**Background**

We are a small firm that builds airborne equipment to order for rescue services, broadcasters and network operators. Each customer brings a different load: relays, floodlights or cameras. They need it held over one spot for a working day, longer than any free-flying drone can stay up. We need a heavy-payload tethered multirotor drone, fed through a cable from a ground station that also handles the cable.

**Goals**

- Lift 70 kg to 300 m and hover there for 12 hours.
- Keep a thrust reserve for gusts: at least 1.5 times the all-up weight.
- Go up or down the full height within 5 minutes.
- Land with its load if power through the cable fails.
- Give the load 1.5 kW of DC power and an Ethernet link.
- Be made ready for flight by hand, without tools.

**Constraints**

- Volume: 60 sets a year, with customer variations in the load only.
- Load mounting: four M8 threads on 160 x 90 mm, facing down, with room for loads 450 mm high above the ground.
- Supply: three-phase 400 V from a 63 A IEC 60309 connector, 41.5 kW at most.
- Flight-ready aircraft: within 3.5 x 3.5 m.
- Packed in a van: aircraft within 1.3 x 1.3 m and 1.25 m high; station within 750 x 700 x 500 mm.
- Mass: aircraft without load up to 85 kg; station with its cable up to 70 kg.
- Outdoor use in rain.
- Cost aim: €60,000 a set ex works, with no tooling that 60 sets a year cannot repay.

# The design

**What 300 m of cable costs**

I start with the lift, because it fixes the cable. The load is 70 kg. I allow 75 kg for an aircraft in metal, 13 kg for 300 m of hanging cable (14.5 kg per 330 m) and a few for wiring: 161 kg, or 1,580 N.

Eight rotors on eight arms would breathe best. With 1,245 mm propellers, though, neighbours need a radius of 1,245 / (2 sin 22.5°) = 1,627 mm, so the aircraft spans about 4.5 m against the 3.5 m allowed. Four single rotors are compact, but one dead motor drops the load. I take four arms with a rotor above and one below, at 1,055 mm radius. Tips clear each other by 1,055 x √2 − 1,245 = 247 mm.

The four discs cover 4.87 m², so the ideal hover power is 1,580^1.5 / √(2 x 1.225 x 4.87) = 18.2 kW. At 75 % overall that is about 24 kW. With some 94 % of it reaching the shafts, each motor gives 15 N m at an estimated 1,800 rpm. A frameless outrunner rated at 16 N m drives each propeller directly. Its peak of 27 N m gives 27 / 15 = 1.8 times the weight.

The cable has two 4 mm² aluminium cores, 5.5 ohm warm. At 1,500 V a hover draws 17.5 A and loses 1.7 kW. At 800 V it would draw 44 A and lose over 10 kW. Copper of equal resistance would add about 7 kg to lift. A 40 kW rectifier and two 18 kW converters, held to 17 kW each, leave about 34 kW on a 96 V bus, good for ((34 − 1.5)/24)^(2/3) = 1.2 times the weight. A 16 Ah battery covers the gusts above that, and the landing.

**Arms that thrust holds shut**

To fit the van, each arm folds 90° down at 540 mm from the centre. A sideways fold would leave all the bending to a vertical pin. With a level pin 34 mm under the tube's axis, thrust presses the two sleeves' faces together.

At peak a pod lifts 710 N, so the fold sees 710 x 0.515 = 366 N m. Even if the faces bore only at the tube's axis, the pin would take 366 / 0.034 = 10.8 kN. Over two sections of the 8 mm hardened pin that is 107 MPa. A hand lever hooks over an eccentric pin and goes 2.5° past centre, and a turning catch holds its tip, so no tools are needed. The blades fold on 8 mm shoulder screws.

The inner tube is 50 x 2 mm. At the root block's mouth it carries 710 x 0.74 = 525 N m, or 151 MPa. Carbon would be lighter, but the cost aim decides: 7075 tube is sawn, drilled, bonded and riveted, with no lay-up or moulds.

The root blocks lie between two 4 mm plates of 7075, 58 mm apart. Four M6 screws in each face grip the plates, and two 8 mm dowels back them. The lower plate locates the dowels. The upper plate's holes are larger, so it drops over all eight and lifts off again.

Legs leaning 20° hang from the lower plate. Two cross tubes join them at 580 mm and carry rails with the load's M8 posts at 539 mm. The knees fold too. Their pins lie inboard, so a landing closes the joints. Converters and battery stand on a tray over the rails.

**Drum, wet room and dry room**

A drum on the aircraft would be weight to lift, so it goes in the station. The cable must not bend tighter than 65 mm radius. A 150 mm core puts its centreline at 78 mm. Eleven layers of 44 turns hold 484 x π x 0.219 = 333 m.

A 400 W servo gives 1.27 N m, and 15 to 1 makes about 17 N m at the drum after losses, or 217 N on the first layer. The servo's 3,000 rpm becomes 200 rpm, so the 419 turns for 300 m take 126 s. A self-reversing screw lays the turns 7 mm apart.

When the aircraft hovers low, most of the 1.7 kW is lost in wound cable. A fan inside the perforated core blows air out through the 0.7 mm gaps between turns.

The cable brings in water. Two cheeks and a cover therefore make the winch a wet room with drains. Rectifier, switchgear and control board stand in a dry room, which two fans keep above outside pressure. The drum draws its air from there, through openings in one cheek. The cable leaves through a swivelling sheave.

At the aircraft a woven grip hangs on an eye bolt, and only a slack tail goes on to the plug. The pull is at most 20 / 0.078 = 256 N from the winch plus 129 N of cable. The eye is rated for 140 kg. The winch's pull could tip the station, so its rear grips must be strapped to a ground anchor.

**Making and assembling sixty a year**

Highly loaded joints are milled from 7075 or 6061, and the motors' bases, bells and shafts are turned. The station's case, the converter shell and the flat plates are laser-cut, and bent where needed. The converter hood, the pod covers and the barrier between the copper bars are printed in PA12, so a change costs no tool. The canopy alone needs a form, a simple one for vacuum forming. Motors' active parts, blades, converters, slip ring and fairlead are bought.

Motor leads run inside the arm tubes in a loose twist, which gives the slack that the fold takes. They start from two copper bars between the plates.

I start with the cradle and converters, then add the legs. The centre goes on and gets its canopy, and the outer arms follow with their motors and propellers. The battery slides in from the side into a blind-mate dock and is held by two screws. In the station the winch goes in as one unit, before rectifier and switchgear. The cover is lowered over them, and grips and sheave come last. With the connection bay off, the slip ring draws out through its journal.

**Where it stands against the brief**

- 70 kg at 300 m: to be tested; a hover needs 24 kW and the load 1.5 kW, of the 34 kW that the capped converters give.
- 12 hours: to be tested. Hover torque is 15 of 16 N m rated, a thin margin on a hot day. The winch's pull comes on top, so in a hover it must be set below (16/15 − 1) x 1,580 = 105 N.
- Gust reserve 1.5: 1.8 by estimate, to be tested. The cable alone gives 1.2, so long gusts drain the battery.
- Full height in 5 minutes: the winch needs 126 s; met.
- Landing without cable power: 80 % of 1.42 kWh lasts 160 s at 24 kW plus the load's 1.5 kW, against 126 s of reeling. That is tight and to be tested. Gusts drain the same battery, so the flight controller is set to start down at 83 % charge: 63 % for the landing and 20 % unused. Windy hovers may end early, short of the 12 hours. That stays open: the buyer must say in what wind the 12 hours count, and battery and converters must then be sized for it. If the mains itself fails, the need is missed: the winch stops too and the cable falls slack. A buffer battery of a few kilograms must keep winch and controls running; its capacity and its inverter for the 230 V servo driver must still be worked out.
- Load's supply: 20 A at about 96 V, 1.9 kW, with Ethernet; met.
- No tools to make ready: met while the battery stays aboard, where it is charged. Changing it takes a key for two screws. The station's ground anchor, made for 1 kN against the winch's 256 N, is screwed in by hand with its own cross bar, and a ratchet strap ties the rear grips to it. Both go with the set as loose kit and aren't drawn.
- Load mounting: M8 on 160 x 90 mm at 539 mm; met. The cable hangs 58 mm ahead of the front posts and its slack tail about 40 mm, so a load must stay behind both.
- Supply: 41.5 kW is 60 A at 400 V. The rectifier's full output is 39.9 kW, which leaves 1.6 kW for its losses, the winch and the controls. At a usual 96 % it alone loses 1.7 kW, so each converter's current limit is set to 177 A, which is 17 kW; a cap on the rectifier would let the 1,500 V collapse in a gust. The rectifier then gives 26 A and takes 39 / 0.96 = 40.6 kW, and the bus gets about 34 kW; to be tested.
- Flight-ready: 2.74 m square; met.
- Packed aircraft: under 1.2 m square and 1.09 m high; met. Nothing latches a folded arm, so a strap round all four holds them in the van; it goes with the set.
- Packed station: about 681 x 620 x 440 mm with the sheave hanging; met as drawn, but a place for the buffer battery must still be found.
- Mass: my budget is 116 kg (aircraft 62, station 40, cable 14.5). Adding up all the parts, with tubes and plates in aluminium, gives nearer 134 kg, with 75 for the aircraft, its sealed converters included, and 59 for the station with cable. Wiring isn't in that: the 3 kg from my lift sum make the aircraft 78 kg, which leaves 7 kg under its limit. The station has 11 kg left for its leads, still to be added up, and for the buffer battery, anchor and strap; to be weighed. Any mass added aboard also cuts the motors' torque margin.
- Rain: the station has louvres, seals and drains. The aircraft's converter vents are open; to be tested. Behind them is 1,500 V, so the converters' electronics and plugs are sealed to IP67, at some cost. I allow each a 50 g gasket and 0.1 l of resin at 1.5 kg/l, about 0.2 kg, so 0.4 kg for the two. The cable socket's live terminals behind the outlet slots are potted with their leads.
- Cost: not costed, so the €60,000 aim isn't shown; bought units, machining and assembly must be priced before release. Aluminium tube, bent sheet, printed covers and bought units serve it.

Two more weak spots remain. One converter alone gives 17 kW, so losing the other means landing on the battery. The perforated core must also be tested against the squeeze of eleven layers, and the winding tension kept low.

**What could still bring it down**

The buffer battery isn't yet in the model that follows. It holds up the release.

design.py (build123d, millimetres) builds the pieces and their assembly, and ends with product, the parts list, where each made piece names the folder of its shop programs. Its other words: bodies: what moves as one, the first standing still; joins: how the copies of a body hold; joints: a tree, each at 0 in the pose drawn; loose: taken away before the rest moves; stops: copies that meet at the end of a range; couples: gears, screws, belts and cables; followers: pushed along until they touch; cables: drawn only; order: each copy with the way it comes from, and how far; show: about six seconds of the product at work; bends: pressed aside as the other moves; carries: the load of its use; yearly: how many are made in a year; spec: the ratings, loads, sizes and flows of such a product; drives: what moves each axis; tools: tool points with their payload; balances: it walks, flies, swims or balances. Part 1 of 6:

FILE: design.py
"""Tethered heavy-lift multirotor with eight rotors in four coaxial pairs, and its ground station."""

from collections import defaultdict, namedtuple
from functools import cache
from math import acos, asin, atan2, cos, degrees, hypot, pi, radians, sin, sqrt, tan

from build123d import *


X, Y, Z = Vector(1, 0, 0), Vector(0, 1, 0), Vector(0, 0, 1)
UP, DOWN = (Align.CENTER, Align.CENTER, Align.MIN), (Align.CENTER, Align.CENTER, Align.MAX)
BOTH = (1, -1)
PITCH = {3: 0.5, 4: 0.7, 5: 0.8, 6: 1, 8: 1.25, 20: 2.5}  # ISO metric coarse
CLEAR = {3: 3.4, 4: 4.5, 5: 5.5, 6: 6.6, 8: 9}  # ISO 273 medium
SUNK = {4: 9, 5: 11.2, 6: 13.45}  # heads of ISO 10642
LEAD = 0.5  # lead-in of every bore
AL6061, AL7075, AL5052 = "aluminium 6061-T6", "aluminium 7075-T6", "aluminium 5052-H32"
STEEL303, STEEL420, BRONZE = "stainless steel 303", "stainless steel 420", "phosphor bronze"

# kind: drill, flat (flat-bottomed), ream, bore or tap; mouth: diameter of a 90 degree countersink
Hole = namedtuple("Hole", "at way d depth kind through mouth pitch", defaults=("drill", True, 0, 0))


def tapped(at, way, d, depth, through=False, pitch=None):
    return Hole(at, way, d, depth, "tap", through, pitch=pitch or PITCH[d])


def socket(at, way, d, depth):
    return Hole(at, way, d, depth, "bore", False, d + 2 * LEAD)


def ring_of(radius, count, first=0):
    return [(radius * cos(radians(first + 360 * k / count)), radius * sin(radians(first + 360 * k / count))) for k in range(count)]


def fan_screws(fan):
    return [(s * fan.pitch / 2, t * fan.pitch / 2) for s in BOTH for t in BOTH]


def mirrored(half):
    """A symmetric outline from its corners on the +x side."""
    return [*half, *[(-c[0], *c[1:]) for c in reversed(half) if c[0]]]


# ---- Layout
ARM_HEIGHT, POD_RADIUS, FOLD_RADIUS = 870, 1055, 540
ARM_ANGLES = (45, 135, 225, 315)
ROTOR_TURN = {45: (97, 99), 135: (95, 97), 225: (93, 94), 315: (87, 93)}
CLIMB = 1200
RIVET_HOLE, RIVET_GRIP, TUBE_WALL, SOCKET_WALL = 4.1, 6, 2, 4
GLUE_GAP, TIGHT = 0.2, 0.02  # on the diameter; TIGHT grips a dowel or a bearing's outer ring


def rivet_hole(at, way, depth=SOCKET_WALL + 1):
    return Hole(at, way, RIVET_HOLE, depth)


INNER_TUBE, OUTER_TUBE = 50, 45
ROOT, ROOT_CORNER, ROOT_FROM, ROOT_TO = INNER_TUBE + 2 * SOCKET_WALL, 12, 135, 315
ROOT_SOCKET, ROOT_PASSAGE, ROOT_STUD_AT, ROOT_RIVET_AT = 75, 42, 228, 280
ROOT_SCREW_AT = [(x, 13 * s) for x in (148, 182) for s in BOTH]
ROOT_DOWEL, ROOT_DOWEL_AT = (8, 12), [(x, 0) for x, y in ROOT_SCREW_AT[::2]]  # they back the screws' grip, which takes the arm's moment into the plates
DOWEL_PLAY = {"lower": (0, 0.1), "upper": (0.3, 0.3)}  # of the inner and the outer dowel: the lower plate locates each block, and the upper one drops over all eight
ROOT_NOSE, LAMP_SCREW_Y = (54, 8), 13  # the round collar at the tube: across, long
ROOT_BORES = [socket((ROOT_TO, 0, 0), -X, INNER_TUBE + GLUE_GAP, ROOT_SOCKET), Hole((ROOT_FROM, 0, 0), X, ROOT_PASSAGE, ROOT_TO - ROOT_FROM - ROOT_SOCKET, "flat", True, ROOT_PASSAGE + 2 * LEAD)]
ROOT_SCREWS = {s: [tapped((x, y, s * ROOT / 2), -Z * s, 6, 16, True) for x, y in ROOT_SCREW_AT] for s in BOTH}
ROOT_STUDS = {s: tapped((ROOT_STUD_AT, 0, s * ROOT / 2), -Z * s, 8, 9, True) for s in BOTH}
ROOT_DOWELS = {s: [Hole((x, y, s * ROOT / 2), -Z * s, ROOT_DOWEL[0] - TIGHT, 9, "ream") for x, y in ROOT_DOWEL_AT] for s in BOTH}
LAMP_SCREWS = [tapped((ROOT_STUD_AT, s * LAMP_SCREW_Y, -ROOT / 2), Z, 4, 16, True) for s in BOTH]
ROOT_RIVETS = [rivet_hole((ROOT_RIVET_AT, s * ROOT / 2, 0), -Y * s) for s in BOTH]

# ---- Arm fold: x from the split
INNER_SLEEVE, OUTER_SLEEVE, SLEEVE_END, SLEEVE_PASSAGE = 62, 84, 12, 32
CLAMP_PLAY, SLIT, SLIT_SAW, SLIT_CENTRE = 0.15, 1.5, 63, -52
FOLD_PIN_Z, KNUCKLE, KNUCKLE_HALF, FORK_HALF = -34, 8, 10, 19
PIN, BUSH, BUSH_FLANGE, BUSH_RIM, BUSH_PLAY = 8, 10, 15, 1, 0.1
FORK_GAP = KNUCKLE_HALF + BUSH_RIM + BUSH_PLAY
FORK_FLOOR, FORK_ROOF, FORK_CORNER = -KNUCKLE - 0.3, -21, 3.2
HEEL_Z, STOP_PAD = -50, (FOLD_PIN_Z + FORK_FLOOR, 6, 20)  # the folded arm lies flat with its pad on the heel under the fork; pad: height, from, to
KEEL_Z, CLAMP_Z, INNER_CLAMP_AT, OUTER_CLAMP_AT = FOLD_PIN_Z - KNUCKLE, -35, -46, 68
LUG_HALF, LEVER_PIVOT, HOOK_PIN, HOOK_LUG_TOP, DOWEL, CORNER = 6, (-8, 39), (13, 33), 40, 6, 4.5
CATCH_AT, CATCH_SEAT, CATCH_THICK, CATCH_NOSE = 77, 31, 5.4, 17.5
CATCH_TAB = [(CATCH_NOSE, 14, CORNER), (28, 22, 3), (23, 29, 3), (10.5, 19, 5), (10.5, LUG_HALF, 4.2)]  # for the thumb: it stands out beside the lever, shut or open
FOLD_RANGE, LEVER_RANGE, CATCH_RANGE = 90, 94.5, (-1, 91)
FOLD_SENSOR, SENSOR_GAP = Hole((0, 0, 20), -X, 4.1, SLEEVE_END), 0.3
INNER_BORES = [socket((-INNER_SLEEVE, 0, 0), X, INNER_TUBE + CLAMP_PLAY, INNER_SLEEVE - SLEEVE_END), Hole((0, 0, 0), -X, SLEEVE_PASSAGE, SLEEVE_END, "flat", True, SLEEVE_PASSAGE + 2 * LEAD), FOLD_SENSOR]
OUTER_BORES = [socket((OUTER_SLEEVE, 0, 0), -X, OUTER_TUBE + CLAMP_PLAY, OUTER_SLEEVE - SLEEVE_END), Hole((0, 0, 0), X, SLEEVE_PASSAGE, SLEEVE_END, "flat", True, SLEEVE_PASSAGE + 2 * LEAD)]
INNER_CLAMP = [Hole((INNER_CLAMP_AT, FORK_HALF, CLAMP_Z), -Y, CLEAR[5], FORK_HALF, "flat", False), tapped((INNER_CLAMP_AT, -FORK_HALF, CLAMP_Z), Y, 5, FORK_HALF, True)]
OUTER_CLAMP = [Hole((OUTER_CLAMP_AT, KNUCKLE_HALF, CLAMP_Z), -Y, CLEAR[5], KNUCKLE_HALF, "flat", False), tapped((OUTER_CLAMP_AT, -KNUCKLE_HALF, CLAMP_Z), Y, 5, KNUCKLE_HALF, True)]
FORK_HOLE = Hole((0, FORK_HALF, FOLD_PIN_Z), -Y, PIN, 2 * FORK_HALF, "ream", True, PIN + 2 * LEAD)
KNUCKLE_HOLE = Hole((0, KNUCKLE_HALF, FOLD_PIN_Z), -Y, BUSH, 2 * KNUCKLE_HALF, "ream", True, BUSH + 2 * LEAD)
KNUCKLE_FACES = [Hole((0, s * FORK_HALF, FOLD_PIN_Z), -Y * s, 2 * KNUCKLE + 1, FORK_HALF - KNUCKLE_HALF, "flat", False) for s in BOTH]
PIVOT_HOLE = Hole((LEVER_PIVOT[0], LUG_HALF, LEVER_PIVOT[1]), -Y, DOWEL - TIGHT, 2 * LUG_HALF, "ream")
ECCENTRIC, THROW, HOOK_SLOT = 8, 0.4, 1.5  # the hook's pin is turned by its slot to set the draw, and locked by a set screw
HOOK_BODY, HOOK_BODY_HALF, HOOK_SCREW = ECCENTRIC - 0.03, LUG_HALF - 0.1, 8
OVER_CENTRE, DRAW = 2.5, 0.025  # degrees past dead centre, and the squeeze that is left there
HOOK_LEAN = degrees(atan2(HOOK_PIN[1] - LEVER_PIVOT[1], HOOK_PIN[0] - LEVER_PIVOT[0])) - OVER_CENTRE
HOOK_HOLE = Hole((HOOK_PIN[0], LUG_HALF, HOOK_PIN[1] - THROW), -Y, ECCENTRIC, 2 * LUG_HALF, "ream", True, ECCENTRIC + 2 * LEAD)
HOOK_LOCK = tapped((0, 0, HOOK_PIN[1] - THROW), X, 4, HOOK_PIN[0] - ECCENTRIC / 2 + 1, True)
BUFFER, BUFFER_POCKET, BUFFER_SEAT = (7.5, 6), 9, 5  # two rubber plugs in the split face keep the hook pulled tight; their pockets give them room to bulge
BUFFER_HOLES = [Hole((0, 16 * s, 16), -X, BUFFER_POCKET, BUFFER_SEAT, "flat", False) for s in BOTH]
INNER_RIVET = rivet_hole((-38, ROOT / 2, 0), -Y)
OUTER_RIVET = rivet_hole((48, OUTER_TUBE / 2 + SOCKET_WALL, 0), -Y)
CATCH_HOLE = tapped((CATCH_AT, 0, CATCH_SEAT), -Z, 3, 9, True)
LEVER_HALF, LEVER_TOP, LEVER_UNDER, LEVER_WEB, LEVER_LIP, LEVER_TIP, LEVER_GROOVE, GROOVE_END = 12, 48, 41, 45.5, 27.5, 105, 6.2, 35
LEVER_HOLE = Hole((LEVER_PIVOT[0], LEVER_HALF, LEVER_PIVOT[1]), -Y, DOWEL + TIGHT, 2 * LEVER_HALF, "ream")
LEVER_ACCESS = Hole((CATCH_AT, 0, LEVER_TOP), -Z, 7.5, LEVER_TOP - LEVER_UNDER)  # to the catch's screw
CATCH_BORE = Hole((0, 0, CATCH_THICK), -Z, 4.1, CATCH_THICK, "ream")

# ---- Pod: x along the arm from the rotor axis, z from the arm's axis
POD, POD_HALF, POD_SIDE, POD_END, POD_POST = 150, 32, 30, 63.5, 5.5
POD_COLLAR, POD_TUBE_END, POD_ROOM = -86, -14, (-8, 55, 24, 8.5)  # room: from, to, half width, corner
POD_POST_AT = [(58 * s, 34 * t) for s in BOTH for t in BOTH]
POD_BORES = [socket((POD_COLLAR, 0, 0), X, OUTER_TUBE + GLUE_GAP, POD_TUBE_END - POD_COLLAR), Hole((POD_TUBE_END, 0, 0), X, 38, 9, "flat")]
POD_SCREWS = {s: [tapped((x, y, s * POD_HALF), -Z * s, 5, 11) for x, y in POD_POST_AT] for s in BOTH}
POD_LEAD_AT = 14
POD_LEAD_HOLES = [Hole((POD_LEAD_AT, s * POD_SIDE, 0), -Y * s, 24, POD_SIDE - POD_ROOM[2], "drill") for s in BOTH]
ESC_SCREW_AT = [(-30, 18), (30, -18)]
ESC_SCREWS = {s: [tapped((x, s * POD_SIDE, s * z), -Y * s, 4, 9.5 if x < 0 else 6, x > 0) for x, z in ESC_SCREW_AT] for s in BOTH}
COVER_WALL, COVER_FROM, COVER_SCREW_Y, COVER_SEAT, COVER_BAND = 2, 44, 32, 2, (21, 7, 0.8)  # the sunk band under the upper plate: height, width, depth
COVER_SCREWS = {s: [tapped((s * POD_END, t * COVER_SCREW_Y, 0), -X * s, 3, 5) for t in BOTH] for s in BOTH}
POD_RIVETS = [rivet_hole((-80, s * (OUTER_TUBE / 2 + SOCKET_WALL), 0), -Y * s) for s in BOTH]
ESC_SIZE, ESC_FINS = (82, 22, 50), 16

# ---- Motor, drawn for the upper one
MOTOR, PLATE_TOP, FLANGE_TOP, STACK_FROM, STACK_TO, BELL_TOP = 124, 40, 50, 60, 88, 119
MOTOR_BEARING, BEARING_FROM, SPACER = (17, 35, 10), 46, 20  # two 6003
SHIM = (25, 34.9, 0.5)  # picked in steps of 0.1, so that the plate's spigot nips both outer rings
BEARING_TO, SPIGOT_TOP = BEARING_FROM + 2 * MOTOR_BEARING[2] + SPACER, BEARING_FROM - SHIM[2]
STATOR, STATOR_SEAT, STATOR_TEETH, MAGNETS, AIR_GAP, RING_SEAT = 111, 60, 24, 28, 0.6, 121
MOTOR_SCREW_AT, HUB_SCREW_AT, PHASE_AT = ring_of(30, 4, 45), ring_of(20, 4, 45), 43  # M6 on PCD 60, M5 on PCD 40
SHAFT_SEAT, SHAFT_HEAD, SHAFT_HEAD_HIGH, SHAFT_HOLLOW, PRESS = 22, 28, 3, 12, 0.04
PLATE_OUTSIDE = [(POD / 2 - LEAD, POD_HALF), (POD / 2, POD_HALF + LEAD), (POD / 2, 35), (64, PLATE_TOP), (17.45, PLATE_TOP), (17.45, SPIGOT_TOP - LEAD), (17.45 - LEAD, SPIGOT_TOP)]
PLATE_INSIDE = [(14.5, POD_HALF), (14.5, SPIGOT_TOP)]
PLATE_SEAT = 35
PLATE_SUNK = [Hole((x, y, POD_HALF), Z, CLEAR[6], PLATE_TOP - POD_HALF, mouth=SUNK[6]) for x, y in MOTOR_SCREW_AT]
PLATE_HOLES = [Hole((x, y, POD_HALF), Z, CLEAR[5], PLATE_SEAT - POD_HALF) for x, y in POD_POST_AT] + [Hole((x, y, POD_HALF), Z, 14, PLATE_TOP - POD_HALF) for x, y in ring_of(PHASE_AT, 12)]
PLATE_SEATS = [Hole((x, y, PLATE_TOP), -Z, 10.5, PLATE_TOP - PLATE_SEAT, "flat", False) for x, y in POD_POST_AT]
BASE_OUTSIDE = [(52, PLATE_TOP), (52, FLANGE_TOP), (36, FLANGE_TOP), (36, STACK_FROM), (STATOR_SEAT / 2 - 0.05, STACK_FROM), (STATOR_SEAT / 2 - 0.05, STACK_TO - LEAD), (STATOR_SEAT / 2 - 0.05 - LEAD, STACK_TO)]
BEARING_SEAT = MOTOR_BEARING[1] - TIGHT  # N7; when it is hot, the spigot's nip keeps the rings from creeping
BASE_INSIDE = [(BEARING_SEAT / 2 + LEAD, PLATE_TOP), (BEARING_SEAT / 2, PLATE_TOP + LEAD), (BEARING_SEAT / 2, BEARING_TO), (15, BEARING_TO), (15, STACK_TO)]
BASE_HOLES = [tapped((x, y, PLATE_TOP), Z, 6, 13.5) for x, y in MOTOR_SCREW_AT] + [Hole((x, y, PLATE_TOP), Z, 11.5, FLANGE_TOP - PLATE_TOP) for x, y in ring_of(PHASE_AT, 4)]
BASE_RELIEF, BASE_CORES = (PHASE_AT, 12, 7), [Hole((x, y, PLATE_TOP), Z, 8, 44, "flat", False) for x, y in ring_of(24, 8, 22.5)]  # to save weight; relief under the flange: radius, width, depth
BELL_CAP, BELL_SEAM = 108, ((91, 96), 1.5, 0.6)  # seams: heights, width, depth
BELL_OUTSIDE = [(MOTOR / 2, FLANGE_TOP), (MOTOR / 2, 102), (58, 106), (27, 113), (27, BELL_TOP - LEAD), (27 - LEAD, BELL_TOP)]
BELL_INSIDE = [(RING_SEAT / 2 + LEAD, FLANGE_TOP), (RING_SEAT / 2, FLANGE_TOP + LEAD), (RING_SEAT / 2, STACK_TO + 1), (58, STACK_TO + 1), (58, 101), (27, BELL_CAP), (SHAFT_SEAT / 2, BELL_CAP), (SHAFT_SEAT / 2, BELL_TOP)]
BELL_HOLES = [tapped((x, y, BELL_TOP), -Z, 5, BELL_TOP - BELL_CAP, True) for x, y in HUB_SCREW_AT]
BELL_VENTS = [Hole((x, y, 112), -Z, 14, 10, "flat") for x, y in ring_of(41, 8, 22.5)]
SHAFT_FROM, SHAFT_TO = BEARING_FROM + 0.6, BELL_TOP + SHAFT_HEAD_HIGH  # it ends short, so that the end washer always clamps the inner rings
SHAFT_OUTSIDE = [(MOTOR_BEARING[0] / 2 - LEAD, SHAFT_FROM), (MOTOR_BEARING[0] / 2, SHAFT_FROM + LEAD), (MOTOR_BEARING[0] / 2, BEARING_TO), (SHAFT_SEAT / 2 - 0.25, BEARING_TO), (SHAFT_SEAT / 2 - 0.25, BELL_CAP - 1),
                 ((SHAFT_SEAT + PRESS) / 2, BELL_CAP), ((SHAFT_SEAT + PRESS) / 2, BELL_TOP), (SHAFT_HEAD / 2 - 0.02, BELL_TOP), (SHAFT_HEAD / 2 - 0.02, SHAFT_TO - LEAD), (SHAFT_HEAD / 2 - 0.02 - LEAD, SHAFT_TO)]
SHAFT_HOLES = [tapped((0, 0, SHAFT_FROM), Z, 6, 12), Hole((0, 0, SHAFT_TO), -Z, SHAFT_HOLLOW, 30, through=False)]
INNER_SPACER, OUTER_SPACER, END_WASHER = (17.2, 21, SPACER), (31, 34.8, SPACER), (CLEAR[6], 22, 3)  # bore, outside, length

# ---- Propeller: z from the bell's top
HUB_HALF, BLADE_AT, HUB_FLOOR, BLADE_ROOT, BLADE_THICK, HUB_BLOCK, CAP_THICK = 23, 50, 9, 19, 12, 30.7, 5.8
BLADE_PLAY, BOLT_SEAT = 0.2, 5  # the bolt's shoulder is let into the hub
DISC_SPRING, SPRING_SEAT = (12.2, 25, 0.7, 1.6), 0.8  # bore, outside, thickness, free height; pressed to 1.0 it gives 580 N and 1.5 N m of drag
HUB_TOP = HUB_FLOOR + BLADE_THICK + 2 * BUSH_RIM + BLADE_PLAY
BLADE_Z, BLADE_RANGE = HUB_FLOOR + BUSH_RIM + BLADE_THICK / 2, 90.7
CAP_POCKET = (72, 40, 6, 3)  # length, width, corner, depth
HUB_PILOT = Hole((0, 0, 0), Z, SHAFT_HEAD, SHAFT_HEAD_HIGH, "bore", False, SHAFT_HEAD + 2 * LEAD)
HUB_PIVOTS = [socket((s * BLADE_AT, 0, HUB_FLOOR), -Z, PIN, BOLT_SEAT) for s in BOTH]
HUB_BOLTS = [Hole((s * BLADE_AT, 0, HUB_FLOOR - BOLT_SEAT), -Z, CLEAR[6], HUB_FLOOR - BOLT_SEAT) for s in BOTH]
HUB_HOLES = [Hole((x, y, HUB_TOP), -Z, CLEAR[5], HUB_TOP) for x, y in HUB_SCREW_AT] + [Hole((0, 0, HUB_TOP), -Z, 22, HUB_TOP)]
CAP_PIVOTS = [Hole((s * BLADE_AT, 0, CAP_THICK), -Z, PIN, CAP_THICK, "ream", True, PIN + 2 * LEAD) for s in BOTH]
CAP_SEATS = [Hole((s * BLADE_AT, 0, 0), Z, DISC_SPRING[1] + 0.5, SPRING_SEAT, "flat", False) for s in BOTH]
CAP_HOLES = [Hole((x, y, CAP_THICK - CAP_POCKET[3]), -Z, CLEAR[5], CAP_THICK - CAP_POCKET[3]) for x, y in HUB_SCREW_AT]
PROPELLER, BLADE_LAND, BLADE_DRAFT, BLADE_NECK = 1245, 1.4, 2, 34
BLADE_TIP = PROPELLER / 2 - BLADE_AT
BLADE_ROWS = [  # from the pivot: leading edge, trailing edge, thickness, pitch angle
    (24, 18, -18, 11.5, 0), (40, 18, -18, 11.5, 1), (58, 17.5, -22, 10.5, 8), (78, 19, -41, 10, 15), (98, 21, -65, 9.5, 19), (118, 22, -73, 9, 20), (150, 22, -71, 8.5, 19.5), (210, 21, -65, 7.5, 18),
    (290, 19.5, -57, 6.5, 16), (370, 18, -49, 5.5, 14), (450, 16.5, -40, 4.5, 12), (510, 15, -34, 3.8, 11), (545, 14, -30, 3.3, 10), (562, 12, -26, 3, 10), (569, 8, -21, 2.7, 10), (BLADE_TIP, 3, -15, 2.4, 10)]
BLADE_BORE = Hole((0, 0, BLADE_THICK / 2), -Z, BUSH, BLADE_THICK, "ream")
BLADE_BUSH_BORE, BLADE_BUSH_SEAT, BLADE_BUSH_FLANGE, BLADE_BUSH_DEEP = PIN + 0.05, BUSH - 0.05, 36, 5.5  # the flanges carry the lift's moment
BLADE_BUSH = [(BLADE_BUSH_SEAT / 2 - 0.3, -BLADE_BUSH_DEEP), (BLADE_BUSH_SEAT / 2, 0.3 - BLADE_BUSH_DEEP), (BLADE_BUSH_SEAT / 2, 0), (BLADE_BUSH_FLANGE / 2, 0), (BLADE_BUSH_FLANGE / 2, BUSH_RIM)]

# ---- Legs: x outboard, y along the skid, z up the leg from its fold
LEG_LEAN, SKID_AT, SLEEVE, SLEEVE_LONG, SKID_HALF, LEG_TUBE, LEG_Y, LOWER_LEG = 20, 455, 50, 215, 310, 28, 80, 270
COLLAR, WEB_HALF, BAR, TUBE_STOP, BLEND = LEG_TUBE / 2 + SOCKET_WALL, 8, 14, 3, 6.5
UPPER_BAR, DIAGONAL, KNUCKLE_LONG = (84, 100), 14, 28
LEG_PIN_X, BARREL, BARREL_ROUND, BARREL_HALF, EAR_HALF = -25, 7, 6, 40, 53
BARREL_POCKET = (-12.5, 7.6, 4.2)  # back wall, roof, corner; the roof stops the folded leg
LATCH_PIVOT, LATCH_THICK, LATCH_BAR, LATCH_OUT, LATCH_EAR, LATCH_RAMP = (124, 92), 8.4, 8, 138, 126.5, (115.5, 112, 2)  # ramp: from, to, drop
LATCH_SEAT = 11  # the screw's shoulder is let into the brace
DETENT_AT, DETENT_BALL, DETENT_STROKE, DETENT_NOTCH = (12, 118), 3.5, 1, (2.2, 0.8)  # a sprung ball in each ear; notch: radius, depth
LEG_RANGE, LATCH_RANGE = 94.5, 189.5
UPPER_TUBE, TEE_SOCKET, TEE_ROUND, TEE_BLEND = 580, 30, 12, 6
LEG_BORE = LEG_TUBE + GLUE_GAP
BRACE_BORES = [h for s in BOTH for h in (socket((0, s * LEG_Y, UPPER_BAR[1]), -Z, LEG_BORE, UPPER_BAR[1] - TUBE_STOP), Hole((0, s * LEG_Y, 0), Z, LEG_TUBE - 2 * TUBE_WALL, TUBE_STOP, "flat"))]
BRACE_PIVOTS = [socket((WEB_HALF, s * LATCH_PIVOT[0], LATCH_PIVOT[1]), -X, PIN, LATCH_SEAT) for s in BOTH]
BRACE_BOLTS = [Hole((WEB_HALF - LATCH_SEAT, s * LATCH_PIVOT[0], LATCH_PIVOT[1]), -X, CLEAR[6], 2 * WEB_HALF - LATCH_SEAT) for s in BOTH]
BRACE_RIVETS = [rivet_hole((COLLAR, s * LEG_Y, sum(UPPER_BAR) / 2), -X) for s in BOTH]
BRACE_PIN = Hole((LEG_PIN_X, EAR_HALF, 0), -Y, PIN, 2 * EAR_HALF, "ream")
KNEE_BORES = [h for s in BOTH for h in (socket((0, s * LEG_Y, -KNUCKLE_LONG), Z, LEG_BORE, KNUCKLE_LONG - TUBE_STOP), Hole((0, s * LEG_Y, 0), -Z, LEG_TUBE - 2 * TUBE_WALL, TUBE_STOP, "flat"))]
KNEE_RIVETS = [rivet_hole((COLLAR, s * LEG_Y, -19), -X) for s in BOTH]
KNEE_DETENTS = [tapped((DETENT_AT[0], s * DETENT_AT[1], 0), -Z, 6, BAR, True) for s in BOTH]
KNEE_PIN = Hole((LEG_PIN_X, BARREL_HALF, 0), -Y, BUSH, 2 * BARREL_HALF, "ream")
LATCH_BORE = Hole((*LATCH_PIVOT, LATCH_THICK), -Z, PIN + 0.05, LATCH_THICK, "ream")
Tee = namedtuple("Tee", "lean start end floor")  # run along x, branch leaning from z toward +x
SKID_TEE, CROSS_TEE = Tee(0, -26, 26, 17), Tee(LEG_LEAN, -20, 38, 23)
TEE_RING = (LEG_BORE, 42, 6)  # the raised rim at a cross tee's branch
CROSS_HEIGHT, RADAR_AT, RADAR_PAD, RADAR_SIZE, RADAR_SCREW_X = 580, 240, 22, (56, 50, 56), 23
DECK, DECK_TOP = 4, ROOT / 2
DECK_UNDER = ARM_HEIGHT - ROOT / 2 - DECK


def up_the_leg(height):
    return (height - SLEEVE / 2) / cos(radians(LEG_LEAN)) - LOWER_LEG


def leg_x(height):
    return SKID_AT - (height - SLEEVE / 2) * tan(radians(LEG_LEAN))


FOOTING_FROM = TUBE_STOP + UPPER_TUBE - TEE_SOCKET  # the sockets under the lower plate
FOOTING_HIGH, FOOTING_HALF, FOOTING_SCREW_Y, FOOTING_NECK = up_the_leg(DECK_UNDER) - FOOTING_FROM, 30, 22, 20
FOOTING_BORE = socket((0, 0, 0), Z, LEG_BORE, TEE_SOCKET)
FOOTING_SCREWS = [tapped((0, s * FOOTING_SCREW_Y, FOOTING_HIGH), -Vector(sin(radians(LEG_LEAN)), 0, cos(radians(LEG_LEAN))), 6, 15) for s in BOTH]
FOOTING_WAY = Hole((0, 0, TEE_SOCKET), Z, 8, FOOTING_HIGH - TEE_SOCKET + 2)  # for the radar's lead
FOOTING_RIVET = rivet_hole((COLLAR, 0, TEE_SOCKET / 2), -X)
CROSS_HALF = leg_x(CROSS_HEIGHT) - CROSS_TEE.floor

# ---- Cradle and underslung group
RAIL_X, RAIL_THICK, RAIL_HALF, RAIL_TOP, RAIL_BAR, RAIL_LUG, RAIL_SLIT = 80, 16, 135, 20, 16, -36, 3
PAYLOAD_Y, TRAY_SCREW_Y, RAIL_PINCH_Z = 45, 108, -28  # payload face: four M8 on 160 x 90
PAYLOAD_POST = (13, 45, 14)  # across flats, long, thread: the face lies under the rails' lugs and the tether's plug
PAYLOAD_Z = CROSS_HEIGHT + RAIL_TOP - RAIL_BAR - PAYLOAD_POST[1]
RAIL_BORES = [Hole((RAIL_THICK / 2, s * LEG_Y, 0), -X, LEG_TUBE + CLAMP_PLAY, RAIL_THICK, "bore", True, LEG_TUBE + 2 * LEAD) for s in BOTH]
RAIL_TAPS = [tapped((0, s * PAYLOAD_Y, RAIL_TOP), -Z, 8, RAIL_BAR, True) for s in BOTH] + [tapped((0, s * TRAY_SCREW_Y, RAIL_TOP), -Z, 5, 9) for s in BOTH]
RAIL_PINCH = [Hole((0, s * (LEG_Y + 11), RAIL_PINCH_Z), -Y * s, CLEAR[5], 11, "drill", False) for s in BOTH]
RAIL_PINCH_TAPS = [tapped((0, s * (LEG_Y - RAIL_SLIT / 2), RAIL_PINCH_Z), -Y * s, 5, 11 - RAIL_SLIT / 2, True) for s in BOTH]
TRAY, TRAY_SIZE = 5, (310, 286, 42)
TRAY_TOP = CROSS_HEIGHT + RAIL_TOP + TRAY
HOUSING_X, HOUSING_HALF, HOUSING_ROUND, HOUSING_HIGH, SHEET = 55, (95, 140), 40, 167, 1.5
MODULE_SIZE, MODULE_FEET = (92, 196), 12  # two 18 kW converter modules
MODULE_X = HOUSING_HALF[0] - SHEET - MODULE_SIZE[0] / 2
MODULE_FOOT_Y, MODULE_SIDE_Y, MODULE_SIDE_Z, MODULE_TOP_Y = 45, 70, (26, HOUSING_HIGH - 26), 80
# Both modules draw from the room at -y and blow into the room at +y, and fill the housing between the two
INLET_WINDOW, INLET_EYE = (-27, 24, HOUSING_HIGH - 50), (40, 62, 22, 8)  # place, width, height
TRAY_INLETS, TRAY_INLET_Y, OUTLET_SLOTS = [(-14, 68), (92, 124)], (-134, -102), (96, 8, 13, 11)  # slots: long, wide, pitch, count
TRAY_WINDOWS = [*[(-125, y, 22, 70) for y in (-88, 0, 88)], (8, 0, 84, 62), *[(8, 77 * s, 84, 36) for s in BOTH]]  # drains under the battery and the inner module: middle, size
BATTERY_X, BATTERY_SIZE, BATTERY_ROUND = -100, (104, 280, 207), 32
BATTERY_SCREW_AT = [(-8, 55 * s) for s in BOTH]
BATTERY_GUIDE, BATTERY_PIN_AT = (6, 12), [(4, y) for y in (-120, 0, 120)]  # pins in the tray; the first is the end stop of the battery's groove
# The battery's slide ends with its plug in a dock under the lower plate
BATTERY_PLUG, PLUG_AT, PLUG_TONGUE, PLUG_PINS = (56, 44, 20), (8, -8), (50, 20, 12), (8, 12, 4)  # pins: across, pitch, count
DOCK, DOCK_GAP, DOCK_FOOT, DOCK_SCREW_AT = (64, 44, 19.5), (0.5, 1.5), 22, [(20 * s, 33) for s in BOTH]  # gap: to the plug, over the battery
DOCK_AT = (BATTERY_X + PLUG_AT[0], PLUG_AT[1] + BATTERY_PLUG[1] / 2 + DOCK_GAP[0])  # the middle of its mouth
EYE_AT, HV_AT, PAYLOAD_POWER_AT, PAYLOAD_DATA_AT = (138, 0), (120, 116), (54, 118), (20, 118)  # the tether hangs ahead of the payload
HOOD_WAY, HOOD_WAY_AT = 12, [(0, 108), (-22, 108)]  # for fibre and Ethernet; for the payload's supply
SHACKLE, SHACKLE_DROP, GRIP = (6, 13, 27), 25, (12, 135, 10, 150)  # wire, jaw, pin to bow; loop's radius and length, sleeve's outside and length
TAIL_LOOP = 70  # radius of the service loop between the grip and the plug, which stays slack wherever the shackle swings
HOOD_ROWS = [(0, 0, 0), (10, 2, 3), (19, 9, 12), (25, 19, 27), (29, 25, 40)]  # height, and how far each side has drawn in
HOOD_WALL, HOOD_FLOOR = 2.5, 3
HOOD_HIGH = DECK_UNDER - TRAY_TOP - HOUSING_HIGH - 4

# ---- Centre: z from the arms' axis
CANOPY, CANOPY_ROUND, CANOPY_SKIRT, CANOPY_WALL, CANOPY_STEP = (192, 194, 88), 50, -31.5, 2, 4  # half length, half width, corner
CANOPY_TOP, CANOPY_DOME, CANOPY_SHOULDER = (-45, 78), 1100, 30  # the highest point (x, z), the roof's radius, the blend's
CANOPY_CREASES, NOSE_PANEL, CANOPY_DRAFT = (0, 92), (52, 36), 4
LOWER_DECK, UPPER_DECK = (182, 184, 280), (172, 158, 272)  # half length, half width, x + y along the corner
BLOCK_AT, BLOCK_SIZE = [(50 * s, 176 * t) for s in BOTH for t in BOTH], (24, 16, 24)  # canopy fixings
MAST_AT, MAST, MAST_TOP, PUCK = (-128, 72), 12, 1090, (64, 16)
MAST_SOCKET, PUCK_NUT = (3, 7), (12, 10)  # the antenna unplugs from the mast, and the canopy then lifts off: collar, thread; nut across, high
SOCKET_PITCH, SOCKET_NUT = 1, (10, 3)  # IEC 61076-2-104, M8 x 1; the nut locks the socket with its key toward the nose: across flats, high
MAST_LONG, MAST_STUD, MAST_BORE = MAST_TOP - PUCK[1] - PUCK_NUT[1] - MAST_SOCKET[0] - SOCKET_NUT[1] - ARM_HEIGHT - DECK_TOP - DECK, 12, 4.5
BUS_Y, BUS_SIZE, BUS_POST, BUS_STUDS, BUS_POST_X = 24, (192, 24, 6), 15, (-86, -50, -30, -10, 10, 30, 50, 86), 68
BARRIER, BARRIER_WALL = (200, 76, 2), (3, 36)  # under the bars, and between them
CHANGEOVER_AT, POWER_MODULE_AT, KILL_AT, AERIAL_AT = (0, 130), (0, -120), (0, -162), [(172, 38 * s) for s in BOTH]  # on the lower plate
DAMPER_AT = [(32 * s, 20 * t) for s in BOTH for t in BOTH]
BOARD, BOARD_SIZE, BOARD_POST = 1.6, (100, 70), 10
BOARD_SCREW_AT = [(45 * s, 30 * t) for s in BOTH for t in BOTH]
AVIONICS_PLUGS = {45: (10, -29), 135: (29, -29), 225: (-29, -29), 315: (-10, -29), "fibre": (-32, 29), "front radar": (-19, 29), "rear radar": (-6, 29), "camera": (7, 29), "gnss": (20, 29),
                  "changeover": (33, 29), "supply A": (44, 14), "supply B": (44, 2), "radio": (44, -13), "controller": (-44, -11), "motors": (-44, 11)}
CONTROL_PLUGS = {"supply": (43, 12), "stop": (43, -10), "contactor": (28, -28), "right lamp": (14, -28), "left lamp": (-14, -28), "front fan": (-28, -28), "rear fan": (-44, -13), "screen": (0, -28),
                 "driver": (31, 28), "rectifier": (13, 28), "link": (-4, 28), "data": (-18, 28), "drum": (-28, 28), "monitor": (-44, 0), "winding": (-44, 13)}
PLUG_HIGH = 7
AVIONICS_AT, RADIO_AT, FIBRE_AT, BOX_SCREW_AT = (-100, 0), (100, 0), (0, -105), [(0, 25 * s) for s in BOTH]
CAMERA_X, CAMERA_PLATE, CAMERA_FIX_AT, CAMERA_SCREW_Y = 210, (150, 232, 24), [(166, 13 * s) for s in BOTH], 12

# ---- Ground station: x along it, the front toward -y; sizes of the cover's inside
STATION_AT, STATION_TURN = (975, 975), -44
STATION_HALF, STATION_Y, STATION_FOOT, EAVE, ROOF, SLOPE = 290, 213.5, 12, 327, 438.5, 30
CAP_DEPTH, CAP_INSETS, BAY_BORDER, BAY_SILL, SEAM = 40, (48, 64, 64, 30), 18, 55, 0.2  # insets: front, slope, roof, rear
SHEET_BEND, CHASSIS, PANEL_HALF, PANEL_TOP = 2, 3, 264, 316
FLOOR = STATION_FOOT + CHASSIS
RIDGE = -STATION_Y + (ROOF - EAVE) / tan(radians(SLOPE))
SLOPE_LONG = (ROOF - EAVE) / sin(radians(SLOPE))
SCREEN, SCREEN_CUT, SCREEN_SCREW_AT = (260, 185, 9), (226, 150, 28), [(121 * s, 83 * t) for s in BOTH for t in BOTH]
SCREEN_STEP, SCREEN_GASKET = (242, 167, 2), (235, 159, 3, 1.5)  # the bezel's inner face; gasket: long, wide, land, thick
LAMP_AT, LAMP, PULL_Z, PULL = [(235 * s, 145) for s in BOTH], (20, 140), 65, (130, 42)
PULL_POCKET, PULL_SCREW_X = (100, 32, 25), 57
FOOT_AT, FOOT = [(265 * s, 178 * t) for s in BOTH for t in BOTH], 40
PANEL_LIP, STAY, STAY_FROM, STAY_SCREW_Y = -190, 20, -204, -198  # the front panel's top turns in, and two stays hold it to the winch
REAR_SCREW_X, END_SCREW_Y, COVER_SCREW_Z, FAN_Z, FAN_Y, FAN_WALL = (-250, 0, 250), 68, 32, 135, 62, 128
Fan = namedtuple("Fan", "size deep pitch bore hub")
CASE_FAN, DRUM_FAN = Fan(120, 38, 105, 116, 54), Fan(92, 38, 82.5, 88, 42)
# The case fans keep the dry room over the outside's pressure. Its air goes through the rectifier and leaves by the tall louvre;
# the rest goes through the drum into the winch's wet room, which has a louvre and drains of its own
LOUVRES, LOUVRE_DEEP, LOUVRE_RIM, LOUVRE_SLATS = {"Filter louvre": (284, 160), "Tall louvre": (120, 324)}, 18, 17, 14
BAY_X, BAY_SHEET, BAY_VENT_AT, BAY_VENTS = 258, 2, (-85, 100), (90, 5, 11, 6)  # vents: long, wide, pitch, count
STOP_AT, SWITCH_AT, INLET_AT, DATA_AT, EARTH_AT = (-62, 190), (25, 225), (100, 165), [(0, 100), (42, 100)], (130, 80)  # the inlet has room for a connector 114 across
FLOOR_EARTH_AT, COVER_EARTH_AT = (237, -70), (250, 410)  # x, y in the floor; x, z in the rear wall
UNIT_EARTH_AT, WINCH_EARTH_AT = (227, -20), (100, 110)  # the floor's paint insulates what stands on it: x, y in the floor; y, z in the right cheek
INLET_SCREW_AT, SWITCH_SCREW_AT = [(38.5 * s, 38.5 * t) for s in BOTH for t in BOTH], [(24 * s, 0) for s in BOTH]
CLINCH = {4: (5.4, 7.9), 5: (6.4, 8.7)}  # hole, body
BAY_FOOT_AT = [(BAY_X + 14, y) for y in (-110, 10, 130)]

# ---- Winch: x from the drum's middle
DRUM_X, DRUM_AXIS, DRUM_WIDE, DRUM_CORE, DRUM_WALL, DRUM_FLANGE, FLANGE_THICK = -40, (58, 208), 324, 150, 3, 302, 5
# In a hover the wound tether gives off up to 1.9 kW. A fan in the core blows 140 m3/h out through it, between turns that lie 0.7 apart
TETHER, TETHER_METRES, LAY, TETHER_BEND = 6.3, 330, 7, 65  # it is nowhere bent tighter than ten diameters
LAYERS = 11  # each as wide as the guide's stroke; the flanges stand a cable's thickness over the last
WINDING = round(DRUM_CORE + 2 * LAYERS * TETHER)
CORE_VENT, CORE_VENT_ROWS, CORE_VENT_COUNT, FLANGE_WINDOWS, BULKHEAD = 14, range(-135, 136, 30), 10, (35, 67, 6), (14, 3, 11)  # windows: from, to, half a spoke; bulkhead: posts' height, disc, posts across
CORE_SPIGOT, CORE_GROOVE, TIE_ROD_AT, TIE_ROD, DRUM_FLOAT = 149, (4, 1.5), ring_of(64, 4), DRUM_WIDE + 28, 0.5  # the core's turned ends sit in grooves that are cut with the stubs' seats
# The tether's first turn dives through a notch in the core along a groove of its least radius, where the anchor pinches it to the flange. Five turns always stay on the drum
ANCHOR, ANCHOR_BORE, ANCHOR_GROOVE, ANCHOR_PINCH, ANCHOR_TURN = 14, 84, 7, 5.5, -45  # turn: where the groove leaves the first layer
PINCH_ARC, WINDOW_ARC, ANCHOR_SCREW_ANGLES, NOTCH_TURN, NOTCH_CHORD = (130, 190), (190, 250), (115, 160, 245, 330), -6, 56
CHEEK_AT, CHEEK, CHEEK_WEB, CHEEK_RIB, CHEEK_HUB, CHEEK_CORNER = 187, 10, 2.5, 10, 78, 9
CHEEK_FRONT, CHEEK_KNEE, CHEEK_TOP, CHEEK_SLOPE, CHEEK_RIM, CHEEK_TAP_RIM = -96, 310, 424, 50, 13, 19
CHEEK_SCREW_Y, LID, LID_SCREW_Z, LID_SCREW_UP, LID_SCREW_Y, LID_REAR, HANDLE_Z = (-10, 90, 180), 1, (110, 270), (25, 125), (40, 140), 210, (110, 230)  # up: along the slope
DRUM_BEARING, RING_BEARING, SCREW_BEARING, BEARING_LIP = (20, 32, 7), (80, 100, 10), (12, 21, 5), 1.5  # 6804, 6816, 6801
Stub = namedtuple("Stub", "journal pilot disc thick screws end")
STUBS, RING_BORE = {"drive": Stub(DRUM_BEARING[0], 30, 64, 6, ring_of(24, 4, 45), 75), "ring": Stub(RING_BEARING[0], 66, 106, 7, ring_of(47, 4), 32)}, 56.2
KEY = (6, 20, 3.5, 2.8)  # DIN 6885: wide and high, long, depth in the shaft, in the hub
BELT_PITCH, PULLEY_HUB, DRIVE_PULLEY_AT = 5, 8, CHEEK_AT + CHEEK + 1  # HTD 5M
DRIVE_BELT, GUIDE_BELT = (90, 18, 135), (24, 48, 115)  # teeth on the drum, on the other shaft, in the belt
BELT_WIDE, PULLEY_LONG = {DRIVE_BELT: 15, GUIDE_BELT: 9}, {DRIVE_BELT: 27, GUIDE_BELT: 22}
GUIDE_PULLEY_AT = DRIVE_PULLEY_AT + PULLEY_LONG[DRIVE_BELT]
GUIDE_LEAD, GUIDE_WIDE, GUIDE_NUT, GUIDE_SCREW = round(LAY * GUIDE_BELT[1] / GUIDE_BELT[0]), 40, 30, 8
EYE_Y, EYE_FRONT, EYE_NECK, EYE_REAR, EYE_THROAT, SLIDE_AT = -38, 12, 44, 72, 8, (48, -3)  # from the screw: x rearward, y up
# Profile rail 15 with its flanged carriage, which takes the fairlead's moment
SLIDE_RAIL, SLIDE_HOLES, SLIDE_SINK, SLIDE_HIGH = (372, 15, 11), range(-180, 181, 60), (7.5, 5.3), 24  # rail: long, wide and high, waist
SLIDE_BLOCK, SLIDE_FLANGE, SLIDE_SCREW_AT, BEAM, BEAM_SCREW = (61.4, 32, 19.7), (39.4, 47, 8.9), [(15 * s, 19 * t) for s in BOTH for t in BOTH], (36, 12), 11
GUIDE_TRAVEL = CHEEK_AT - SLIDE_BLOCK[0] / 2
SERVO, SERVO_LONG, SERVO_FLANGE, SERVO_SCREW_AT, SERVO_PILOT = 60, 220, 7, ring_of(35, 4, 45), 50  # 60 frame with its gearhead: four 5.5 holes on PCD 70
SERVO_SHAFT, SERVO_SHAFT_LONG, SERVO_SLOT, SERVO_SLOT_WIDE, SERVO_WAY_AT = 14, 30, 3, 6, [(152, 60), (174, 60)]
# The slip ring lies in the core. With the bay off it draws out through its stub, and is wired outside
RING_BODY, RING_FLANGE, RING_SCREW_AT, RING_SHAFT, RING_ARM, RING_STAY_AT, JUNCTION = (56, 120), (79, 4), ring_of(34, 4, 45), (24, 14), (12, 2), ring_of(60, 2), (70, 2, 8)  # box: long, wall, spigot
# The fairlead rides on the guide and swivels about the tether, so that its sheave always lies in the plane of the pull
SHANK, SHANK_NECK, SHANK_HEX, SWIVEL, SWIVEL_PIN, SHANK_BORE = (20, 16), (23, 16), (27, 8), (40, 30), 20, 10  # across, long
ROLLER, ROLLER_AT, ROLLER_PIN, ROLLER_CHEEK, KEEPER = (146, 16), 115, 12, (152, 3), (8, 78)  # keeper: across, from the sheave's middle
OUTLET_SLOT, SLOT_SEAL = (round(2 * GUIDE_TRAVEL) + 31, 28), (10, 4, 1)  # seal: rim, thick, lip
VENTS = {"Filter louvre": (DRUM_X, 170), "Tall louvre": (226, 222)}  # x, z in the rear wall
DRAIN_AT = [(DRUM_X + x, y) for x in (-165, 0, 165) for y in (-10, 190)]
SENSOR_AT = [(s * DRUM_WIDE / 4, LID_SCREW_UP[0]) for s in BOTH]  # each looks at half of the winding's outer layer, which is its hottest


def belt_centres(first, second, teeth):
    r1, r2, centres = first * BELT_PITCH / (2 * pi), second * BELT_PITCH / (2 * pi), teeth * BELT_PITCH / 3
    for _ in range(12):
        lean = asin((r1 - r2) / centres)
        centres = (teeth * BELT_PITCH - r1 * (pi + 2 * lean) - r2 * (pi - 2 * lean)) / (2 * cos(lean))
    return centres


SERVO_ANGLE, GUIDE_ANGLE = 232.5, 66
SERVO_AXIS, GUIDE_AXIS = [(DRUM_AXIS[0] + belt_centres(*belt) * cos(radians(a)), DRUM_AXIS[1] + belt_centres(*belt) * sin(radians(a))) for belt, a in ((DRIVE_BELT, SERVO_ANGLE), (GUIDE_BELT, GUIDE_ANGLE))]

EXIT_Z, BEAM_AXIS = GUIDE_AXIS[1] + EYE_Y, (GUIDE_AXIS[0] + SLIDE_AT[0], GUIDE_AXIS[1] + SLIDE_AT[1] + SLIDE_HIGH + BEAM[1] / 2)

# ---- Dry room
RECTIFIER_AT, RECTIFIER, RECTIFIER_SCREW_AT = (-35, -145), (440, 84, 300), [(x, 28 * s) for x in (-190, 0, 190) for s in BOTH]
CONTACTOR_AT, FUSES_AT, SUPPLY_AT, LINK_AT = (191, -24), (181, 90), (220, 127), (224, -150)  # x, y on the floor
DRIVER_AT, MONITOR_AT, CONTROL_AT, WALL_X = (100, 343), (164, 226), (-45, 228), DRUM_X + CHEEK_AT + CHEEK  # y, z on the right cheek
DRIVER, MONITOR, EAR = (160, 130, 40), (76, 55, 60), (12, 2)  # the ears lie at the ends of their long side
UNIT_SCREW_AT = [(0, 35 * s) for s in BOTH]
BRAKING, BRAKING_AT = (190, 40, 20), (-300, 60)  # the resistor that takes what the winch gives back as the aircraft climbs; it lies on the floor under the case fans


# ======== Modelling helpers
def outline(corners):
    """A face through corners (x, y), or (x, y, radius) where they are rounded."""
    points, edges, spans = [Vector(c[0], c[1]) for c in corners], [], []
    for k, corner in enumerate(corners):
        here, radius = points[k], corner[2] if len(corner) > 2 else 0
        back, on = (points[k - 1] - here).normalized(), (points[(k + 1) % len(points)] - here).normalized()
        half = acos(max(-1, min(1, back.dot(on)))) / 2
        reach = radius / tan(half)
        spans.append((here + back * reach, here + (back + on).normalized() * (radius / sin(half) - radius) if radius else None, here + on * reach))
    for k, (start, middle, end) in enumerate(spans):
        if middle is not None:
            edges.append(Edge.make_three_point_arc(start, middle, end))
        if (end - spans[(k + 1) % len(spans)][0]).length > 1e-6:
            edges.append(Edge.make_line(end, spans[(k + 1) % len(spans)][0]))
    face = Face(Wire(edges))
    return face if face.normal_at().Z > 0 else -face


def cut_holes(*holes):
    """Holes in the piece being built. Threads are plain at the major diameter; a blind one is drilled two pitches deeper."""
    for hole in holes:
        with Locations(Plane(hole.at, z_dir=hole.way)):
            Cylinder(hole.d / 2, hole.depth, align=UP, mode=Mode.SUBTRACT)
            if hole.kind == "tap" and not hole.through:
                Cylinder(tap_drill(hole) / 2, hole.depth + 2 * hole.pitch, align=UP, mode=Mode.SUBTRACT)
            if hole.mouth:
                Cone(hole.mouth / 2, hole.d / 2, (hole.mouth - hole.d) / 2, align=UP, mode=Mode.SUBTRACT)


def tap_drill(hole):
    return round(hole.d - hole.pitch, 1)


def block(x, y, z, mode=Mode.ADD):
    """A box between the given limits, in the piece being built."""
    with Locations((min(x), min(y), min(z))):
        Box(abs(x[1] - x[0]), abs(y[1] - y[0]), abs(z[1] - z[0]), align=Align.MIN, mode=mode)


def rod(at, way, d, long, mode=Mode.ADD):
    with Locations(Plane(at, z_dir=way)):
        Cylinder(d / 2, long, align=UP, mode=mode)


def turned(outside, inside=None):
    """The half section of a round piece, in the XZ plane; both lists run up its axis."""
    return Plane.XZ * outline([*outside, *reversed(inside or [(0, outside[0][1]), (0, outside[-1][1])])])


# A sheet piece is a list of panels. Each after the first hangs on the line a-b of its parent, which lies to the right of it;
# its own x runs along that line from the middle, its y away from the bend. The face at z = thickness is the inside.
Panel = namedtuple("Panel", "face parent a b angle radius", defaults=(None,) * 5)


def bend_line(panel):
    a, b = Vector(*panel.a), Vector(*panel.b)
    return Location(Plane((a + b) / 2, x_dir=b - a, z_dir=Z)), (b - a).length


def setback(angle, radius):
    return radius * tan(radians(abs(angle)) / 2)


def fold(panels, thick, plane):
    """Adds the panels and their bends to the piece being built."""
    frames = []
    for panel in panels:
        frame = Location(plane)
        if panel.parent is not None:
            line, wide = bend_line(panel)
            root, axis_z = frames[panel.parent] * line, thick + panel.radius if panel.angle > 0 else -panel.radius
            section = Face(Wire.make_polygon([(-wide / 2, 0, 0), (wide / 2, 0, 0), (wide / 2, 0, thick), (-wide / 2, 0, thick)]))
            add(root * Solid.revolve(section, abs(panel.angle), Axis((0, 0, axis_z), X if panel.angle > 0 else -X)))
            frame = root * Pos(0, 0, axis_z) * Rot(panel.angle, 0, 0) * Pos(0, 0, -axis_z)
        extrude(frame * panel.face, amount=thick, dir=Plane(frame).z_dir)
        frames.append(frame)


def pierce(d, places):
    """Round holes in the sketch being built."""
    with Locations(*places):
        Circle(d / 2, mode=Mode.SUBTRACT)


# ======== Arms
def make_root_block():
    with BuildPart() as root:
        with BuildSketch(Plane.YZ.offset(ROOT_FROM)):
            RectangleRounded(ROOT, ROOT, ROOT_CORNER)
        extrude(amount=ROOT_TO - ROOT_FROM - ROOT_NOSE[1])
        rod((ROOT_TO, 0, 0), -X, *ROOT_NOSE)
        cut_holes(*ROOT_BORES, *ROOT_SCREWS[1], *ROOT_SCREWS[-1], *ROOT_DOWELS[1], *ROOT_DOWELS[-1], *ROOT_STUDS.values(), *LAMP_SCREWS, *ROOT_RIVETS)
    return root.part


Tube = namedtuple("Tube", "d start end rivets wall", defaults=((), TUBE_WALL))  # along z; rivets: place along it, and the side
TUBES = {
    "Inner arm tube": Tube(INNER_TUBE, ROOT_TO - ROOT_SOCKET, FOLD_RADIUS - SLEEVE_END, [(ROOT_RIVET_AT, Y), (ROOT_RIVET_AT, -Y), (FOLD_RADIUS + INNER_RIVET.at[0], Y)]),
    "Outer arm tube": Tube(OUTER_TUBE, SLEEVE_END, POD_RADIUS - FOLD_RADIUS + POD_TUBE_END, [(OUTER_RIVET.at[0], Y), *[(POD_RADIUS - FOLD_RADIUS + h.at[0], -h.way) for h in POD_RIVETS]]),
    "Upper leg tube": Tube(LEG_TUBE, TUBE_STOP, TUBE_STOP + UPPER_TUBE, [(BRACE_RIVETS[0].at[2], X), (up_the_leg(CROSS_HEIGHT), Y), (FOOTING_FROM + FOOTING_RIVET.at[2], X)]),
    "Lower leg tube": Tube(LEG_TUBE, SKID_TEE.floor - LOWER_LEG, -TUBE_STOP, [(KNEE_RIVETS[0].at[2], X), (SKID_TEE.floor + TEE_SOCKET / 2 - LOWER_LEG, X)]),
    "Skid tube": Tube(LEG_TUBE, -SKID_HALF, SKID_HALF, [(s * LEG_Y, X) for s in BOTH]),
    "Cross tube": Tube(LEG_TUBE, -CROSS_HALF, CROSS_HALF, [(s * (CROSS_HALF - TEE_SOCKET / 2), Y * s) for s in BOTH])}
CABLE_HOLES = {"Upper leg tube": [Hole((0, LEG_TUBE / 2, RADAR_AT), -Y, 6, TUBE_WALL + 1)]}


def tube_holes(name):
    tube = TUBES[name]
    return [*[rivet_hole(side * tube.d / 2 + Z * at, -side, tube.wall + 1) for at, side in tube.rivets], *CABLE_HOLES.get(name, [])]


def make_tube(name):
    tube = TUBES[name]
    with BuildPart() as piece:
        with BuildSketch(Plane.XY.offset(tube.start)):
            Circle(tube.d / 2)
            Circle(tube.d / 2 - tube.wall, mode=Mode.SUBTRACT)
        extrude(amount=tube.end - tube.start)
        cut_holes(*tube_holes(name))
    return piece.part


def sleeve_section(half, corner, keel, lean):
    """Square above, round below, running into a keel; y across, z up."""
    shoulder = -half * tan(radians(lean / 2))
    return outline(mirrored([(keel, HEEL_Z), (keel, shoulder - (half - keel) / tan(radians(lean)), BLEND), (half, shoulder, half), (half, half, corner)]))


def slit_face(start, way):
    """What a slitting saw takes from a sleeve's underside, from start toward its open end."""
    with BuildSketch() as slit:
        with Locations((start, SLIT_CENTRE)):
            Circle(SLIT_SAW / 2)
            with Locations((way * OUTER_SLEEVE / 2, 0)):
                Rectangle(OUTER_SLEEVE, SLIT_SAW)
    return slit.sketch


INNER_SLIT, OUTER_SLIT = (-45, -1), (52, 1)


def make_inner_sleeve():
    half, (pivot_x, pivot_z) = ROOT / 2, LEVER_PIVOT
    with BuildPart() as sleeve:
        with BuildSketch(Plane.YZ.offset(-INNER_SLEEVE)):
            add(sleeve_section(half, 16, FORK_HALF, 35))
        extrude(amount=INNER_SLEEVE + KNUCKLE)
        with BuildSketch(Plane.XZ):  # seen from the side: the clamp's lug, the heel and the fork hang below
            add(outline([(-INNER_SLEEVE, half), (-INNER_SLEEVE, -half), (INNER_CLAMP_AT - 9, KEEL_Z, 5), (INNER_CLAMP_AT + 9, KEEL_Z, 5), (INNER_CLAMP_AT + 14, -half, CORNER),
                         (-25, -half, CORNER), (-16, HEEL_Z, 5), (FORK_FLOOR, HEEL_Z), (FORK_FLOOR, KEEL_Z), (KNUCKLE, KEEL_Z, KNUCKLE), (KNUCKLE, FOLD_PIN_Z + KNUCKLE, KNUCKLE), (0, FOLD_PIN_Z + KNUCKLE), (0, half)]))
        extrude(amount=half, both=True, mode=Mode.INTERSECT)
        with BuildSketch(Plane.XZ):  # the lever's lug
            add(outline([(0, half), (0, pivot_z + 1), (pivot_x + 4, pivot_z + LUG_HALF, 4), (pivot_x - LUG_HALF, pivot_z + LUG_HALF, LUG_HALF), (pivot_x - LUG_HALF, half)]))
        extrude(amount=LUG_HALF, both=True)
        with BuildSketch(Plane.YZ.offset(FORK_FLOOR)):
            add(outline(mirrored([(FORK_GAP, KEEL_Z - 1), (FORK_GAP, FORK_ROOF, FORK_CORNER)])))
        extrude(amount=3 * KNUCKLE, mode=Mode.SUBTRACT)
        extrude(Plane.XZ * slit_face(*INNER_SLIT), amount=SLIT / 2, both=True, mode=Mode.SUBTRACT)
        cut_holes(*INNER_BORES, *INNER_CLAMP, FORK_HOLE, PIVOT_HOLE, INNER_RIVET, *BUFFER_HOLES)
    return sleeve.part


def make_outer_sleeve():
    half, wall_x, (pad_z, pad_from, pad_to) = OUTER_TUBE / 2 + SOCKET_WALL, CATCH_AT - LUG_HALF - 0.1, STOP_PAD
    with BuildPart() as sleeve:
        with BuildSketch(Plane.YZ.offset(-KNUCKLE)):
            add(sleeve_section(half, 14, KNUCKLE_HALF, 55))
        extrude(amount=OUTER_SLEEVE + KNUCKLE)
        with BuildSketch(Plane.XZ):
            add(outline([(OUTER_SLEEVE, half), (OUTER_SLEEVE, -29), (OUTER_CLAMP_AT + 9, KEEL_Z, 5), (OUTER_CLAMP_AT - 9, KEEL_Z, 5), (OUTER_CLAMP_AT - 14, -29, CORNER),
                         (pad_to + 6, -29, CORNER), (pad_to, pad_z, 5), (pad_from, pad_z), (0, KEEL_Z), (-KNUCKLE, KEEL_Z, KNUCKLE), (-KNUCKLE, FOLD_PIN_Z + KNUCKLE, KNUCKLE), (0, FOLD_PIN_Z + KNUCKLE), (0, half)]))
        extrude(amount=half, both=True, mode=Mode.INTERSECT)
        with BuildSketch(Plane.XZ):  # the lug of the hook's pin, and the catch's post with its stop
            add(outline([(0, half - 1), (0, HOOK_LUG_TOP), (HOOK_PIN[0] + 7, HOOK_LUG_TOP, 5), (HOOK_PIN[0] + 7, half, CORNER), (HOOK_PIN[0] + 13, half), (HOOK_PIN[0] + 13, half - 1)]))
            add(outline([(wall_x - 14, half), (wall_x - 7, half, CORNER), (wall_x - 7, CATCH_SEAT + 5, 3), (wall_x, CATCH_SEAT + 5), (wall_x, CATCH_SEAT), (OUTER_SLEEVE, CATCH_SEAT), (OUTER_SLEEVE, half - 1), (wall_x - 14, half - 1)]))
        extrude(amount=LUG_HALF, both=True)
        extrude(Plane.XZ * slit_face(*OUTER_SLIT), amount=SLIT / 2, both=True, mode=Mode.SUBTRACT)
        cut_holes(*OUTER_BORES, *OUTER_CLAMP, *KNUCKLE_FACES, KNUCKLE_HOLE, HOOK_HOLE, HOOK_LOCK, OUTER_RIVET, CATCH_HOLE)
    return sleeve.part


def make_arm_lever():
    (pivot_x, pivot_z), r = LEVER_PIVOT, DOWEL / 2
    eye, lip = LEVER_TOP - pivot_z, CATCH_SEAT - 0.2
    with BuildPart() as lever:
        with BuildSketch(Plane.XZ):
            add(outline([(pivot_x - eye, LEVER_TOP, eye), (pivot_x - eye, pivot_z - eye, eye), (2, pivot_z - eye), (6, 28), (24, 28, 2), (31, LEVER_UNDER, CORNER), (98, LEVER_UNDER, 3.2), (98, lip, 3.2),
                         (89, lip), (89, LEVER_LIP), (LEVER_TIP, LEVER_LIP, 4), (LEVER_TIP, LEVER_TOP, 6)]))
            with Locations(Location(HOOK_PIN, HOOK_LEAN)):  # the hook's outer flank draws the sleeves together and goes over centre; its roof is the stop
                add(outline([(r - DRAW, -3 * DOWEL), (r - DRAW, r, r), (-r - 2, r, CORNER), (-r - 2, -3 * DOWEL)]), mode=Mode.SUBTRACT)
        extrude(amount=LEVER_HALF, both=True)
        with BuildSketch(Plane.XY.offset(LEVER_WEB)):
            SlotCenterToCenter(2 * GROOVE_END, 2 * LEVER_GROOVE)
        extrude(amount=-25, mode=Mode.SUBTRACT)
        cut_holes(LEVER_HOLE, LEVER_ACCESS)
    return lever.part


def make_hook_pin():
    with BuildPart() as pin:
        Cylinder(HOOK_BODY / 2, 2 * HOOK_BODY_HALF)
        rod((THROW, 0, -LEVER_HALF), Z, DOWEL, 2 * LEVER_HALF)
        block((-DOWEL, DOWEL), (-HOOK_SLOT / 2, HOOK_SLOT / 2), (LEVER_HALF - HOOK_SLOT, LEVER_HALF), Mode.SUBTRACT)
    return pin.part
